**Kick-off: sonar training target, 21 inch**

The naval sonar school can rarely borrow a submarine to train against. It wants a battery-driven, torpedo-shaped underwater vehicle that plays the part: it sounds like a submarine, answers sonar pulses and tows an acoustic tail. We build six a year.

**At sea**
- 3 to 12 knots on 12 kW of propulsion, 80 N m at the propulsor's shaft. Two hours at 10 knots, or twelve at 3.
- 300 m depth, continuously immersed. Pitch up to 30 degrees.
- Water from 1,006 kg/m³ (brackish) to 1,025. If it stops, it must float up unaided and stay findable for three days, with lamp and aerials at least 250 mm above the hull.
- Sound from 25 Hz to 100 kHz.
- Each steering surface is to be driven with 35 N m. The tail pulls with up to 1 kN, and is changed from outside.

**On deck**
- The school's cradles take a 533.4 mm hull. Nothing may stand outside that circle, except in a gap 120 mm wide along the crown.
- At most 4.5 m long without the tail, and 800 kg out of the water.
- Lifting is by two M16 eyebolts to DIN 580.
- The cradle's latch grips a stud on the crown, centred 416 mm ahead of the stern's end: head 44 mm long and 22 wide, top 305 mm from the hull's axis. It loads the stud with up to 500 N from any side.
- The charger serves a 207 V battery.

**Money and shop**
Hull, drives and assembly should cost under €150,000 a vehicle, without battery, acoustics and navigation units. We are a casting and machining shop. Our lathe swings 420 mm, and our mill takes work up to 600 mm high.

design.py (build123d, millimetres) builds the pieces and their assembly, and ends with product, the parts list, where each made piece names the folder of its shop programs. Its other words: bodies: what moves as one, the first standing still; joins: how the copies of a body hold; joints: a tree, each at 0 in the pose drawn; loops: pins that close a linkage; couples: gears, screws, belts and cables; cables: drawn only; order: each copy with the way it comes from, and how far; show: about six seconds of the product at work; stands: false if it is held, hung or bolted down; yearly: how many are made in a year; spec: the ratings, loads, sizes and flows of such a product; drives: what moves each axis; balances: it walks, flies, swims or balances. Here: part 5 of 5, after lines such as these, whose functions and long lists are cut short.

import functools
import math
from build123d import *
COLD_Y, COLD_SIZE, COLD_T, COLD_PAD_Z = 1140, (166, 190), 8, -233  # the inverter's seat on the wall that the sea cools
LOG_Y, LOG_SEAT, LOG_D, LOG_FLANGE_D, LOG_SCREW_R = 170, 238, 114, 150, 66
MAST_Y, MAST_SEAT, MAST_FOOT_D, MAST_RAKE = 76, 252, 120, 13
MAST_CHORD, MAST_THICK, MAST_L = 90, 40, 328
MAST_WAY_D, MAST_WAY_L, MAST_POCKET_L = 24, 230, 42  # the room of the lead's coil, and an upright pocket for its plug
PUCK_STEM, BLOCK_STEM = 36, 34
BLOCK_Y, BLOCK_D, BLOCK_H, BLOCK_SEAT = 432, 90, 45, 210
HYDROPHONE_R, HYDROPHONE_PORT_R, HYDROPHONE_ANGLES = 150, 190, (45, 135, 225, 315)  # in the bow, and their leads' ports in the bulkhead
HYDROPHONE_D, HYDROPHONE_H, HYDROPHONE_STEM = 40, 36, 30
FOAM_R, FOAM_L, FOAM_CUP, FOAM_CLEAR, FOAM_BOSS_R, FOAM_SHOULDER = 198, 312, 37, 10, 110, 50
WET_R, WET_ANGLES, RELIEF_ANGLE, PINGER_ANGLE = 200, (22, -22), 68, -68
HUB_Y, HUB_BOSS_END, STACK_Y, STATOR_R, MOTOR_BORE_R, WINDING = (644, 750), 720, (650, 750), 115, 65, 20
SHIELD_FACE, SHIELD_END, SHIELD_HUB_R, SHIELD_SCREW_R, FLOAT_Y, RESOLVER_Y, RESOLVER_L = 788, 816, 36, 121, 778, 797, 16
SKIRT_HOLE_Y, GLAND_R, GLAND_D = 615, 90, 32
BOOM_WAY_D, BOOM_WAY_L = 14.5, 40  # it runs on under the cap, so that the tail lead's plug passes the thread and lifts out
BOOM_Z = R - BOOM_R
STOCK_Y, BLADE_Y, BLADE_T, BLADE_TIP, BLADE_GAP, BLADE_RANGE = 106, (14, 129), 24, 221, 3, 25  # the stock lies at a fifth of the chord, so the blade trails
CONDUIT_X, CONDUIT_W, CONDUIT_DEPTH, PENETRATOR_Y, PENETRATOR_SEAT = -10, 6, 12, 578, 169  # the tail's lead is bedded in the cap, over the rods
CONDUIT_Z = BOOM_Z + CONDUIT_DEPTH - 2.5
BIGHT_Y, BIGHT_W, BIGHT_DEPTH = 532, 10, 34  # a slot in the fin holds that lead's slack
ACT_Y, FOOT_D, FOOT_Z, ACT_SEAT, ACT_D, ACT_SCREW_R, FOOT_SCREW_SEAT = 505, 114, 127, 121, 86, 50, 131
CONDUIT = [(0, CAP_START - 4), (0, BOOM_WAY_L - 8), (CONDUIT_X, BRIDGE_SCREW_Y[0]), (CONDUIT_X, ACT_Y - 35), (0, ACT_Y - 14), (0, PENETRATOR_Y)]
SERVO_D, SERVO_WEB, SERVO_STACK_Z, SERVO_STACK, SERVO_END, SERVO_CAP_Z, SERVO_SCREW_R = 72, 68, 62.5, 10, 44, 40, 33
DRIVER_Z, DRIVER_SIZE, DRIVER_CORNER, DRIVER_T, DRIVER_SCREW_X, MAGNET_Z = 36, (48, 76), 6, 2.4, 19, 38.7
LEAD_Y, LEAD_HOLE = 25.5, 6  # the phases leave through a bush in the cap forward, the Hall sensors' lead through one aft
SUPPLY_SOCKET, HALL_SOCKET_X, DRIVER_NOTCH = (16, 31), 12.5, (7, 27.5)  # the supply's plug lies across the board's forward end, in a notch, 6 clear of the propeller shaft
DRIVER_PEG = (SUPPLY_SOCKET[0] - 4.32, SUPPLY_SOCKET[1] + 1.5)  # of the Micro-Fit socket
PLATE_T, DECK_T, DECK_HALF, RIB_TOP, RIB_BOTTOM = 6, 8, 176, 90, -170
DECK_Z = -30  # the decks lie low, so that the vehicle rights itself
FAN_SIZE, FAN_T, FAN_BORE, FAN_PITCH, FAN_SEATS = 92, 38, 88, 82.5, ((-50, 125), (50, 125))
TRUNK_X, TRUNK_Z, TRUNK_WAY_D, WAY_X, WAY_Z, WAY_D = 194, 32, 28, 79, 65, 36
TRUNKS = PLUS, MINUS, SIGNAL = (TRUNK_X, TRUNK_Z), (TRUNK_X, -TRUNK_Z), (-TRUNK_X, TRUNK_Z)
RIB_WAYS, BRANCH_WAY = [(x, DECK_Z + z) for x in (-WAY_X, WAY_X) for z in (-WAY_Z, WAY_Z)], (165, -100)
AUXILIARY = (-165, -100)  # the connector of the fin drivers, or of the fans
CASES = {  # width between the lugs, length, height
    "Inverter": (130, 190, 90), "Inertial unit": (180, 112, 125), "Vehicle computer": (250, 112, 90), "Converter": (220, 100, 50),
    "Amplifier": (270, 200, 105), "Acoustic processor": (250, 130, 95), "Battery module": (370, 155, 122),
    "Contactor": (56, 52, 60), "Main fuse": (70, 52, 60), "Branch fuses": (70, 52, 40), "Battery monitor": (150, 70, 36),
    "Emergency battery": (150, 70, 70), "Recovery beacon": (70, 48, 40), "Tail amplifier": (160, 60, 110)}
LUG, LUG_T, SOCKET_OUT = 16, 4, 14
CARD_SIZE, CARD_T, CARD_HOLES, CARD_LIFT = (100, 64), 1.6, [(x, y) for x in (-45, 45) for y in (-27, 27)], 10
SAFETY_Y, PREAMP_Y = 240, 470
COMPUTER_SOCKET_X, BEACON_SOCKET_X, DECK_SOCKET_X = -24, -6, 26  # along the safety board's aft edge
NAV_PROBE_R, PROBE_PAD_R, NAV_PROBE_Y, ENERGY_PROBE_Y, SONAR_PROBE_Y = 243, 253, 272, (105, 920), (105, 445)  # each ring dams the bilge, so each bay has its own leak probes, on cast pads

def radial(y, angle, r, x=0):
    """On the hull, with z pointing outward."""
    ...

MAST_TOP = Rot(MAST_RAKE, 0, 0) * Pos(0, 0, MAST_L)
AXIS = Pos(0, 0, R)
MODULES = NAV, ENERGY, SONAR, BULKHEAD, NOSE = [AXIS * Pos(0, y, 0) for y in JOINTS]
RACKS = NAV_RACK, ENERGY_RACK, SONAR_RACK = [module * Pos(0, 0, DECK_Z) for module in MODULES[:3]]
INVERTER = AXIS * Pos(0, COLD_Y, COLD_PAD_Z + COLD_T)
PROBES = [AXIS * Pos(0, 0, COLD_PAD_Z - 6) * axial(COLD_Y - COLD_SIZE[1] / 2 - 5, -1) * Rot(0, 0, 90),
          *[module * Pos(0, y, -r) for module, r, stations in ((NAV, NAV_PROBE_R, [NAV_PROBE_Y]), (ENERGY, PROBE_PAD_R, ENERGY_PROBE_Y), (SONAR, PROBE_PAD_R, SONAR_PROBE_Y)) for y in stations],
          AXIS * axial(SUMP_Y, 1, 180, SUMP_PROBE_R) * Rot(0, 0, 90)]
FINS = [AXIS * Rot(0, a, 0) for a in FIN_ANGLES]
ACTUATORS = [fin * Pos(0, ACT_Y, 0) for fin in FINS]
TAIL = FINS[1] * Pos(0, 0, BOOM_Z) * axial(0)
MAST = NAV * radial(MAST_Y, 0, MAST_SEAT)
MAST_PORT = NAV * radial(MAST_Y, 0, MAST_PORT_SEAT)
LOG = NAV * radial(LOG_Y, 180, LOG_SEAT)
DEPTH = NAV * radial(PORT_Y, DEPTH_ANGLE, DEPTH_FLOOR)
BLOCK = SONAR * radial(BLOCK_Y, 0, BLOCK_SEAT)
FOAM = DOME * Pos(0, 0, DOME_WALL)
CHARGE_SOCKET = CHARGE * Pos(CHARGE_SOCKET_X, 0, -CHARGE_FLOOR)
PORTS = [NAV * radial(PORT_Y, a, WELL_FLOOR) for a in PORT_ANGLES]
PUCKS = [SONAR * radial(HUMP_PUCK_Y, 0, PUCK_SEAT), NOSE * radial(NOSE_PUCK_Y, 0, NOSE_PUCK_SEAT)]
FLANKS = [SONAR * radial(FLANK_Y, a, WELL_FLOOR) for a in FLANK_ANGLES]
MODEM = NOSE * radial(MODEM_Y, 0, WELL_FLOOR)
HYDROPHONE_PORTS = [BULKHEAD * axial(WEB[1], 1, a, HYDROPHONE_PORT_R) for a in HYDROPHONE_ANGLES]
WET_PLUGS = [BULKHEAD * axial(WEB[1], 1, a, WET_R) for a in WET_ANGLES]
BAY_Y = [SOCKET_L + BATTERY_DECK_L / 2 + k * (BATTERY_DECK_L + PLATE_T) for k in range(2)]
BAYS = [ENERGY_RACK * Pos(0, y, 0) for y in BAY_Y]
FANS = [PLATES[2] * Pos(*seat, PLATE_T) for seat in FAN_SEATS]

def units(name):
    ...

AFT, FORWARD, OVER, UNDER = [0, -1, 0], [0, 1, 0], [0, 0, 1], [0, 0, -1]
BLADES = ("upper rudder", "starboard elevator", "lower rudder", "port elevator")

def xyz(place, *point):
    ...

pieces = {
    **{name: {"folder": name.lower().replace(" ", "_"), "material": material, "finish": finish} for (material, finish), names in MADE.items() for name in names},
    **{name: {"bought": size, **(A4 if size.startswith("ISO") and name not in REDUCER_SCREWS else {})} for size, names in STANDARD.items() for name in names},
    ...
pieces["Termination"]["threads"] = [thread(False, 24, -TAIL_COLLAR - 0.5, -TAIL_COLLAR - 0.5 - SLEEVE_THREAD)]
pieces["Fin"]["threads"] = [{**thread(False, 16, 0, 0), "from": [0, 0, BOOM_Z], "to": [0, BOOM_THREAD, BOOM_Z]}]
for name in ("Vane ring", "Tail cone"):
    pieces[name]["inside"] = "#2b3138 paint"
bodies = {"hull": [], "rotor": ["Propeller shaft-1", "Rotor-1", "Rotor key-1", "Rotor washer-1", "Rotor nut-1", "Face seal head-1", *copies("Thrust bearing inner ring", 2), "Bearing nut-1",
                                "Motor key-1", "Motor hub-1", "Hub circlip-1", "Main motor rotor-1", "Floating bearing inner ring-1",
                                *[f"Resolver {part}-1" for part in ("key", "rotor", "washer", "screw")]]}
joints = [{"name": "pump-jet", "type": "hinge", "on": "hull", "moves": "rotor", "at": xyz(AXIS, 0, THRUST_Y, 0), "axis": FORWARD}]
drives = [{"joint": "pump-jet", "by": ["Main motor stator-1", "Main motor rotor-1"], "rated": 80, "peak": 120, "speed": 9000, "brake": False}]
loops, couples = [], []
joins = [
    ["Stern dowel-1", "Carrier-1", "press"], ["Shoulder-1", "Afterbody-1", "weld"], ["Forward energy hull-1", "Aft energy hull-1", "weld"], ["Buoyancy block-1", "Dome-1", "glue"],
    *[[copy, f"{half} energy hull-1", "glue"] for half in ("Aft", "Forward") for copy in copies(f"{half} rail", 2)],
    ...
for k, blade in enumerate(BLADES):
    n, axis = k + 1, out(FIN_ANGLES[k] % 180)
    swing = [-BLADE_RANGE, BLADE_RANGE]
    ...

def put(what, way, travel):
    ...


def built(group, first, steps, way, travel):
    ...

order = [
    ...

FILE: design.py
    # The tail is made up on the bench; sleeve and boot are slid back along it while its plug is swaged on.
    *built("tail", "Towed tail-1", [put("Bend restrictor-1", FORWARD, 160), put("Termination-1", FORWARD, 70), put("Tail plug-1", FORWARD, 60)], AFT, 40),
]


def lead(d, finish, *corners):
    """A cable from corner to corner, bent at a little over three diameters."""
    points = [Vector(c) for c in corners]
    ways = [(b - a).normalized() for a, b in zip(points, points[1:])]
    through = [(points[0], ways[0])]
    for corner, before, after in zip(points[1:], ways, ways[1:]):
        short = 3.2 * d * math.tan(math.radians(before.get_angle(after)) / 2)
        through += [(corner - before * short, before), (corner + after * short, after)]
    return {"d": d, "finish": finish, "through": [["hull", [round(v, 2) for v in p], [round(v, 4) for v in way]] for p, way in (*through, (points[-1], ways[-1]))]}


def within(frame, *points):
    return [xyz(frame, *p) for p in points]


def socket(name, side, number=0, away=0):
    """A unit's starboard (1) or port (-1) socket, or a point in front of it."""
    width, _, height = CASES[name]
    return xyz(INVERTER if name == "Inverter" else units(name)[number], side * (width / 2 + SOCKET_OUT + away), 0, height / 2)


def into(name, side, number=0, away=36):
    return socket(name, side, number, away), socket(name, side, number)


def out_of(name, side, number=0, away=36):
    return into(name, side, number, away)[::-1]


def trunk(module, lane, *stations):
    """Along one of the three trunks; its connector's ends lie at 6 and 54."""
    return within(module, *[(lane[0], y, lane[1]) for y in stations])


def branch(module, name, number, away):
    """From a module's fuse block, through the rack's plate, to one unit."""
    (x, z), y = BRANCH_WAY, -18 if module is SONAR else -44
    return lead(5, RED, *out_of("Branch fuses", -1, int(module is SONAR), 18), *within(module, (-67, y, DECK_Z + WAY_Z), (x, y, z), (x, 64, z), (190, 88, -80)), *into(name, 1, number, away))


def to_monitor(x, z):
    """Forward onto the battery monitor's face."""
    return within(ENERGY_RACK, (x, -42, z), (x, 0, z))


def stem(place, length, free=24):
    return within(place, (0, 0, -length), (0, 0, -length - free))


def service_loop(module, lane, y):
    """A bight in a trunk, along the wall; it lets the joint ahead stand 150 open while its plug is worked."""
    bight = (math.copysign(168, lane[0]), math.copysign(136, lane[1]))
    return [*trunk(module, lane, y), *trunk(module, bight, y, y + 60), *trunk(module, lane, y + 60)]


def fin_lead(k):
    """From the driver's plug into a bight on the carrier's wall, on which the actuator lifts out; through the motor's skirt, and in a bight to the navigation rack's connector."""
    y, z = ACT_Y + DRIVER_PEG[1], DRIVER_Z - DRIVER_T - 4
    return lead(5, BLACK, *within(FINS[k], (-DRIVER_NOTCH[0], y, z), (17, y, z), (17, 574, z), (-26, 574, 96), (-26, 612, 96), (46, SKIRT_HOLE_Y - 3, 46), (98, SKIRT_HOLE_Y - 3, 98), (98, 860, 98)),
                xyz(NAV, 100, -130 - 7 * k, 150), *trunk(NAV, AUXILIARY, -130 - 7 * k, 6))


def nose_bight(y, r, angle, across):
    """Along the nose's wall and back; it lets the nose stand 200 open while its plugs are worked."""
    return [xyz(NOSE * radial(station, a, r)) for station, a in ((y, angle), (y, angle + across), (y - 44, angle + across), (y - 44, angle))]


def mast_lead():
    """Coiled in the mast's bore; it lets the mast stand 60 off its seat while its plug is worked."""
    coil = [Rot(MAST_RAKE, 0, 0) * Rot(0, 0, 90 * k) * Pos(0, 12, 40 + 14 * k) for k in range(1, 13)]
    return lead(5, BLACK, xyz(MAST_PORT, 0, 0, 42), xyz(MAST_PORT, 0, 0, 49), *[xyz(MAST * p) for p in coil], *within(MAST * MAST_TOP, (0, 0, MAST_WAY_L + 10 - MAST_L), (0, 0, -10)))


def boom_lead():
    """From the tail's socket along the cap; its bight lets the fin stand 35 off its seat while its plug is worked."""
    down, up, over, low, high = BIGHT_Y - 2, BIGHT_Y + 24, PENETRATOR_Y + 8, BOOM_Z - BIGHT_DEPTH + 3, BOOM_Z - 2.5
    bight = [(0, down, CONDUIT_Z), (0, down, low), (0, up, low), (0, up, high), (0, over, high), (0, PENETRATOR_Y, PENETRATOR_SEAT + 46), (0, PENETRATOR_Y, PENETRATOR_SEAT + 42)]
    return lead(4, BLACK, xyz(TAIL, 0, 0, 14), *within(FINS[1], (0, BOOM_WAY_L - 10, BOOM_Z), *[(x, y, CONDUIT_Z) for x, y in CONDUIT[2:-1]], *bight))


def from_safety_board(x, y):
    """Out of a socket at its aft edge."""
    return within(NAV_RACK, (x, SAFETY_Y - CARD_SIZE[1] / 2 + 2, -CARD_Z), (x, y, -CARD_Z))


def through_nav_plate(x, z, y):
    """Aft through the port way in the navigation rack's plate, a little off its middle."""
    return trunk(NAV, (x - TRUNK_X, z - TRUNK_Z), 80, y)


def from_bulkhead(port, d, bight, *inside):
    """From a wet connector's plug, across the bulkhead and back, into the amplifiers' rack."""
    return lead(d, BLACK, *stem(port, 42, 22), xyz(SONAR, bight[0], 580, bight[1]), *inside)


# Electrics
# 207 V main bus, 95 A peak: eight modules in series, the 125 A fuse and a contactor in each pole, on 25 mm2 cores. The two starboard trunks take it to the inverter
#   (75 A peak) and to the 10 A branch fuses of the three amplifiers, the converter (5 A each) and the tail's amplifier (2 A). The bus floats, and the monitor watches its insulation.
# Battery monitor: it is fed from the battery's side of both contactors, reads each module, and charges them from the socket through its own relay (30 A).
# 24 V, 42 A: from the converter to the four fin drivers (8 A peak each, with CAN) and the port trunk, which also carries CAN, Ethernet and the leak probes.
#   The trunk feeds the processor with its modem and the preamplifier, and the two fans (1 A).
# House 24 V, 5 A: the monitor makes it from the battery or the charge socket, whether the contactors are in or not. It feeds the safety board, the contactors' coils (0.3 A),
#   the emergency battery's charger (0.5 A) and, through the board's switch, the computer with inertial unit, log and depth sensor (2.4 A).
# Start: the arming plug's second pair, or a deck cable in the data socket, has the board switch the computer on; once that answers on CAN, the board pulls the contactors in.
#   With neither, only board and monitor draw, about 1 W.
# Recovery, 24 V: the emergency battery feeds the recovery beacon alone. That flashes the strobe and sends its position by satellite with 1 W, so that 130 Wh last four days.
#   It runs unless the board holds it asleep, and gives the computer its fixes. The computer's radio has the mast's second coaxial. The locator beacon has its own cell.
# Pump-jet motor: one screened cable of 3 x 10 mm2 with the thermistor's pair, from the inverter through the end shield's gland; the resolver's lead runs to the inverter.
# Fin motors: each is soldered to its own driver, which commutates it by the stator's Hall sensors, and reads the blade's angle from the output's magnet through the hollow motor shaft.
# Transmitters: one amplifier a band; both high band discs hang on the same one. Hull hydrophones: preamplifier, then processor. The nose's units pass the bulkhead by wet connectors.
# Tail: its own amplifier drives the projector and amplifies the hydrophone, and talks to the processor by Ethernet.
# Heat: the fans drive the air forward over amplifiers and processor and back along the wall that the sea cools; 390 W of loss warm the cases by about 30 K.
# Stop: the coils' current returns through the arming plug and the board's switch, so pulling the plug opens both poles and stops every drive. No axis has a brake.
#   Silence on CAN does the same and wakes the beacon; the vehicle floats up in a quarter of an hour, while the board turns the computer's supply off and on again.
#   Water at any of the seven probes has the vehicle driven to the surface, two minutes from 300 m, and only then opens the poles. The battery's bilge holds 12 litres under the modules.
# Every lead that crosses a hull joint ends there in a keyed plug, and has slack for the joint to stand 150 open.
RED, BLACK = "#c8501a plastic", "black rubber"
POST_Y = CASES["Battery module"][0] / 2 + SOCKET_OUT
POSTS = [(x, z) for x in (-WAY_X, WAY_X) for z in (-WAY_Z, WAY_Z)]
WINDING_Z, HALL_Z = SERVO_STACK_Z - SERVO_STACK - 4.5, DRIVER_Z + 1.4
AFT_POST, CARD_Z, SENSE = BAY_Y[0] - POST_Y, DECK_T / 2 + CARD_LIFT + 4, 1.12  # the modules' sense leads lie a little further out than their links
cables = [
    *[lead(9, RED, *within(ENERGY_RACK, (x, BAY_Y[0] + POST_Y, z), (x, BAY_Y[1] - POST_Y, z))) for x, z in POSTS],
    *[lead(9, RED, *within(BAYS[1], (WAY_X, POST_Y, z), (WAY_X, POST_Y + 31, z), (-WAY_X, POST_Y + 31, z), (-WAY_X, POST_Y, z))) for z in (-WAY_Z, WAY_Z)],
    lead(9, RED, *within(ENERGY_RACK, (-WAY_X, AFT_POST, WAY_Z), (-WAY_X, AFT_POST - 30, WAY_Z), (-WAY_X, AFT_POST - 30, -WAY_Z), (-WAY_X, AFT_POST, -WAY_Z))),
    lead(9, RED, xyz(ENERGY_RACK, WAY_X, AFT_POST, WAY_Z), *into("Main fuse", 1, away=30)),
    lead(9, RED, xyz(ENERGY_RACK, WAY_X, AFT_POST, -WAY_Z), *into("Contactor", 1, 1, 37)),
    lead(9, RED, *out_of("Main fuse", -1, away=53), *into("Contactor", -1, 0, 60)),
    lead(9, RED, *out_of("Contactor", -1, 1, 83), *into("Battery monitor", -1)),
    lead(9, RED, *out_of("Contactor", 1, 0, 48), xyz(ENERGY, 150, -36, 80), *trunk(ENERGY, PLUS, -36, 6)),
    lead(9, RED, *out_of("Battery monitor", 1, away=30), xyz(ENERGY, 135, -40, DECK_Z), *trunk(ENERGY, MINUS, -40, 6)),
    lead(5, RED, *out_of("Main fuse", -1, away=16), xyz(ENERGY_RACK, -65, -42, WAY_Z), *to_monitor(-35, 0)),
    lead(5, RED, *out_of("Contactor", 1, 1, 16), xyz(ENERGY_RACK, 58, -42, -WAY_Z), *to_monitor(35, 0)),
    lead(8, RED, *stem(CHARGE_SOCKET, 18, 32), *within(ENERGY, (-TRUNK_X, 40, -TRUNK_Z), (-TRUNK_X, 6, -TRUNK_Z)), *into("Battery monitor", -1)),
    *[lead(9, RED, *way) for lane in (PLUS, MINUS) for way in (
        trunk(NAV, lane, 54) + service_loop(NAV, lane, 196) + trunk(ENERGY, lane, 6), trunk(ENERGY, lane, 54) + service_loop(ENERGY, lane, 880) + trunk(SONAR, lane, 6),
        (*trunk(NAV, lane, 6, -300), *into("Inverter", 1, away=70)))],
    *[lead(4, RED, *trunk(module, lane, 6, -14), xyz(module, 110, -14, DECK_Z + WAY_Z), *into("Branch fuses", 1, k, 61)) for k, module in enumerate((NAV, SONAR)) for lane in (PLUS, MINUS)],
    branch(NAV, "Converter", 0, 66),
    lead(4, RED, *out_of("Branch fuses", -1, 0, 18), *within(NAV, (-67, -66, DECK_Z + WAY_Z), (125, -66, -60)), *into("Tail amplifier", 1, away=31)),
    *[branch(SONAR, "Amplifier", k, 45) for k in range(3)],
    lead(19, RED, *within(AXIS, (0, STACK_Y[1] + WINDING, -GLAND_R), (0, 880, -GLAND_R), (0, 970, -180), (0, COLD_Y - COLD_SIZE[1] / 2, -180))),
    lead(4, BLACK, *within(AXIS, (-21, RESOLVER_Y + 16, 0), (-21, 860, 0)), *into("Inverter", -1)),

    lead(8, BLACK, *trunk(NAV, SIGNAL, 6, -300), *into("Inverter", -1, away=70)),
    lead(8, BLACK, *trunk(NAV, SIGNAL, 54, 100), *into("Vehicle computer", -1, away=55)),
    lead(8, BLACK, *out_of("Vehicle computer", -1, away=40), xyz(NAV, -179, 170, 19), *service_loop(NAV, SIGNAL, 196)[1:], *trunk(ENERGY, SIGNAL, 6)),
    lead(8, BLACK, *trunk(ENERGY, SIGNAL, 54), *service_loop(ENERGY, SIGNAL, 880), *trunk(SONAR, SIGNAL, 6)),
    lead(8, BLACK, *trunk(SONAR, SIGNAL, 54, 100), *into("Acoustic processor", -1, away=55)),
    lead(6, BLACK, *out_of("Converter", -1, away=70), *trunk(NAV, SIGNAL, 80, 54)),
    lead(5, BLACK, *to_monitor(-62, 0)[::-1], *trunk(ENERGY, SIGNAL, -42, 6)),
    *[lead(3, BLACK, *within(ENERGY_RACK, (x, BAY_Y[0] + POST_Y, SENSE * z), (x, BAY_Y[1] - POST_Y, SENSE * z))) for x, z in POSTS],
    *[lead(3, BLACK, *within(ENERGY_RACK, (x, AFT_POST, SENSE * z), (x, -42, SENSE * z)), *to_monitor(0.7 * x, z / 3)) for x, z in POSTS],
    *[fin_lead(k) for k in range(4)],
    lead(8, BLACK, *trunk(NAV, AUXILIARY, 54, 90), *into("Converter", -1, away=46)),
    lead(5, BLACK, *from_safety_board(COMPUTER_SOCKET_X, 194), xyz(NAV_RACK, -200, 194, -CARD_Z), xyz(NAV, -200, 194, 19), *into("Vehicle computer", -1, away=61)),
    *[lead(4, BLACK, *from_safety_board(BEACON_SOCKET_X + x, 180 - x), xyz(NAV_RACK, -TRUNK_X + x, 180 - x, -CARD_Z), *through_nav_plate(x, -7, y), *into(name, -1, away=30))
      for name, x, y in (("Emergency battery", 2.5, 1), ("Recovery beacon", -2.5, 6))],
    lead(3, BLACK, *stem(PORTS[1], 26), *within(NAV_RACK, (190, 180, -CARD_Z)), *from_safety_board(DECK_SOCKET_X, 180)[::-1]),
    lead(4, BLACK, *out_of("Emergency battery", 1, away=24), *into("Recovery beacon", 1, away=64)),
    lead(4, BLACK, *out_of("Recovery beacon", -1, away=50), *through_nav_plate(5, 4, 12)[::-1], *into("Vehicle computer", -1, away=50)),
    lead(4, BLACK, *trunk(SONAR, SIGNAL, 54, 80), *trunk(SONAR, AUXILIARY, 80, 54)),
    *[lead(3, BLACK, *trunk(SONAR, AUXILIARY, 6, -16), xyz(SONAR, -130, -16, 70), *within(fan, (0, -FAN_SIZE / 2 - 12, FAN_T + 14), (0, -FAN_SIZE / 2 - 12, FAN_T / 2), (0, -FAN_SIZE / 2, FAN_T / 2))) for fan in FANS],
    *[lead(3, BLACK, *within(a, (0, LEAD_Y, WINDING_Z), (0, LEAD_Y, DRIVER_Z))) for a in ACTUATORS],
    *[lead(2, BLACK, *within(a, (0.6, -LEAD_Y, WINDING_Z), (0.6, -LEAD_Y, HALL_Z), (2.5 - HALL_SOCKET_X, -LEAD_Y, HALL_Z))) for a in ACTUATORS],

    lead(5, BLACK, *out_of("Inertial unit", -1, away=70), *into("Vehicle computer", -1)),
    mast_lead(),
    lead(4, BLACK, *stem(MAST_PORT, 16, 52), xyz(NAV, -170, 200, 130), *into("Vehicle computer", -1)),
    lead(5, BLACK, *stem(MAST_PORT, 16, 62), xyz(NAV, -150, 110, 110), *trunk(NAV, (-160, -10), 110), *through_nav_plate(-4, 4, 6), *into("Recovery beacon", -1, away=40)),
    lead(5, BLACK, *stem(DEPTH, 26, 54), *into("Vehicle computer", -1)),
    lead(5, BLACK, *stem(LOG, 144, 20), xyz(NAV, -186, LOG_Y, -74), *into("Vehicle computer", -1, away=47)),
    lead(5, BLACK, *stem(PORTS[1], 26), *into("Vehicle computer", 1, away=47)),
    lead(4, BLACK, *stem(PORTS[0], 26), *within(NAV_RACK, (190, SAFETY_Y, -CARD_Z), (48, SAFETY_Y, -CARD_Z))),
    lead(3, BLACK, *within(PROBES[0], (0, 0, 4), (0, 0, 24)), xyz(AXIS, -150, 980, -60), *trunk(NAV, SIGNAL, -80, 6)),
    lead(3, BLACK, *within(PROBES[6], (0, 0, 4), (0, 0, 14)), *within(FINS[2], (0, 584, 84), (0, 604, 84), (62, SKIRT_HOLE_Y + 4, 62), (93, SKIRT_HOLE_Y + 4, 93), (93, 860, 93)), xyz(AXIS, -150, 980, -66), *trunk(NAV, SIGNAL, -80, 6)),
    lead(3, BLACK, *within(PROBES[1], (0, 0, 4), (0, 0, 60)), *within(NAV_RACK, (80, NAV_PROBE_Y, -CARD_Z), (80, SAFETY_Y + 12, -CARD_Z), (48, SAFETY_Y + 12, -CARD_Z))),
    *[lead(3, BLACK, *within(probe, (0, 0, 4), (0, 0, 40)), *within(ENERGY, (0, 1016, -214), (60, 1016, -110)), *trunk(SONAR, SIGNAL, -14, 6)) for probe in PROBES[2:4]],
    *[lead(3, BLACK, *within(probe, (0, 0, 4), (0, 0, 40)), *within(SONAR, (0, 503, -205), (-TRUNK_X, 503, -60)), *trunk(SONAR, SIGNAL, 440, 54)) for probe in PROBES[4:6]],
    lead(3, BLACK, *trunk(NAV, SIGNAL, 54, 80), *within(NAV_RACK, (-190, 190, -CARD_Z), (80, 190, -CARD_Z), (80, SAFETY_Y - 12, -CARD_Z), (48, SAFETY_Y - 12, -CARD_Z))),
    lead(4, BLACK, *within(NAV_RACK, (-48, SAFETY_Y - 12, -CARD_Z), (-190, SAFETY_Y - 12, -CARD_Z)), *into("Vehicle computer", -1, away=51)),
    *[lead(5, BLACK, *within(NAV_RACK, (-48, SAFETY_Y + 12, -CARD_Z), (-WAY_X, SAFETY_Y + 12, -CARD_Z), (-WAY_X, 276, -WAY_Z), (-WAY_X, 322, -WAY_Z), (-WAY_X, 316, 60), (-120, 322, 60)),
           xyz(ENERGY_RACK, -WAY_X, -42, -WAY_Z), *end)
      for end in (to_monitor(-15, -20), within(ENERGY_RACK, (-10, -42, -WAY_Z), (-10, -24, -WAY_Z)))],
    lead(4, BLACK, *within(ENERGY_RACK, (10, -24, -WAY_Z), (10, -42, -WAY_Z), (10, -42, 140), (10, -24, 140))),

    *[lead(5, BLACK, *out_of("Amplifier", -1, k), *into("Acoustic processor", -1, away=46)) for k in range(3)],
    lead(5, BLACK, *stem(PUCKS[0], PUCK_STEM, 50), xyz(SONAR, -175, 190, 125), *into("Amplifier", -1, 2, 26)),
    lead(5, BLACK, *stem(BLOCK, BLOCK_STEM, 34), xyz(SONAR, 186, BLOCK_Y, 90), *into("Amplifier", 1, 1)),
    *[lead(4, BLACK, *stem(place, 26, 20), *within(SONAR_RACK, (side * 186, PREAMP_Y, CARD_Z), (side * 48, PREAMP_Y, CARD_Z))) for place, side in zip(FLANKS, (1, -1))],
    *[from_bulkhead(port, 4, (-side * 70, bight), *within(SONAR_RACK, (side * WAY_X, 540, z), (side * WAY_X, y, z), (side * WAY_X, y, CARD_Z), (side * 48, y, CARD_Z)))
      for port, side, bight, y, z in zip(HYDROPHONE_PORTS, (1, 1, -1, -1), (120, -60, -60, 120), (480, 490, 490, 480), (WAY_Z, WAY_Z - 8, WAY_Z - 8, WAY_Z))],
    *[lead(4, BLACK, *within(FOAM * Rot(0, 0, 90 - a), (HYDROPHONE_R + HYDROPHONE_D / 2, 0, 42), (192, 0, 44), (FOAM_R + 5, 0, 66)), *nose_bight(170, FOAM_R + 5, a, across), *within(port, (0, 0, 70), (0, 0, 30)))
      for a, across, port in zip(HYDROPHONE_ANGLES, (38, -38, 38, -38), HYDROPHONE_PORTS)],
    lead(4, BLACK, *within(SONAR_RACK, (-48, PREAMP_Y - 14, CARD_Z), (-175, PREAMP_Y - 14, CARD_Z)), *into("Acoustic processor", -1)),
    *[from_bulkhead(WET_PLUGS[0], 6, (-90, 90), *within(SONAR_RACK, (WAY_X + x, 544, WAY_Z + 8), (WAY_X + x, 445, WAY_Z + 8), (190, 445, 50)), *into("Amplifier", 1, k, 41)) for k, x in ((0, 3.5), (2, -3.5))],
    from_bulkhead(WET_PLUGS[1], 6, (90, 90), *within(SONAR_RACK, (-WAY_X, 544, WAY_Z + 9), (-WAY_X, 445, WAY_Z + 9), (-175, 445, 50)), *into("Acoustic processor", -1)),
    lead(8, BLACK, *within(WET_PLUGS[0], (0, 0, 30), (0, 0, 78), (0, WET_R - 142, 78))),
    lead(6, BLACK, *stem(PUCKS[1], PUCK_STEM, 22), *nose_bight(170, 182, 0, 48), *within(WET_PLUGS[0], (0, 0, 60), (0, 0, 30))),
    lead(6, BLACK, *stem(MODEM, 26, 36), *nose_bight(130, 182, -16, -52)[1:], *within(WET_PLUGS[1], (0, 0, 56), (0, 0, 30))),

    lead(4, BLACK, *trunk(NAV, SIGNAL, 6, -19), *into("Tail amplifier", -1, away=30)),
    lead(4, BLACK, *within(FINS[1], (0, PENETRATOR_Y, PENETRATOR_SEAT - 12), (0, PENETRATOR_Y, 80), (50, SKIRT_HOLE_Y + 5, 50), (104, SKIRT_HOLE_Y + 5, 104), (104, 860, 104)),
         xyz(NAV, 0, -110, 150), *into("Tail amplifier", -1, away=40)),
    boom_lead(),
]


product = {
    "name": "Acoustic training target",
    "yearly": 6,
    "pieces": pieces,
    "bodies": bodies,
    "joins": joins,
    "joints": joints,
    "loops": loops,
    "couples": couples,
    "drives": drives,
    "cables": cables,
    "order": order,
    "balances": True,
    "stands": False,
    "show": [
        {"move": {"pump-jet": 360}, "light": True, "seconds": 1, "steady": True},
        {"move": {"pump-jet": 900, BLADES[1]: BLADE_RANGE, BLADES[3]: BLADE_RANGE}, "seconds": 1, "steady": True},
        {"move": {"pump-jet": 1440, BLADES[1]: 0, BLADES[3]: 0, BLADES[0]: BLADE_RANGE, BLADES[2]: BLADE_RANGE}, "seconds": 1, "steady": True},
        {"move": {"pump-jet": 2160, BLADES[0]: -BLADE_RANGE, BLADES[2]: -BLADE_RANGE}, "seconds": 1.4, "steady": True},
        {"move": {"pump-jet": 2700, BLADES[0]: 0, BLADES[2]: 0, BLADES[1]: -BLADE_RANGE, BLADES[3]: -BLADE_RANGE}, "seconds": 1, "steady": True},
        {"move": {"pump-jet": 3240, BLADES[1]: 0, BLADES[3]: 0}, "seconds": 1, "steady": True}],
    "spec": {"grams": 800000, "volts": 207, "watts": 12000, "ip": 68,
             "loads": [{"on": "Termination-1", "newtons": 1000, "way": AFT}, {"joint": "pump-jet", "newton_metres": 80}, *[{"joint": blade, "newton_metres": 35} for blade in BLADES[:2]]]},
}
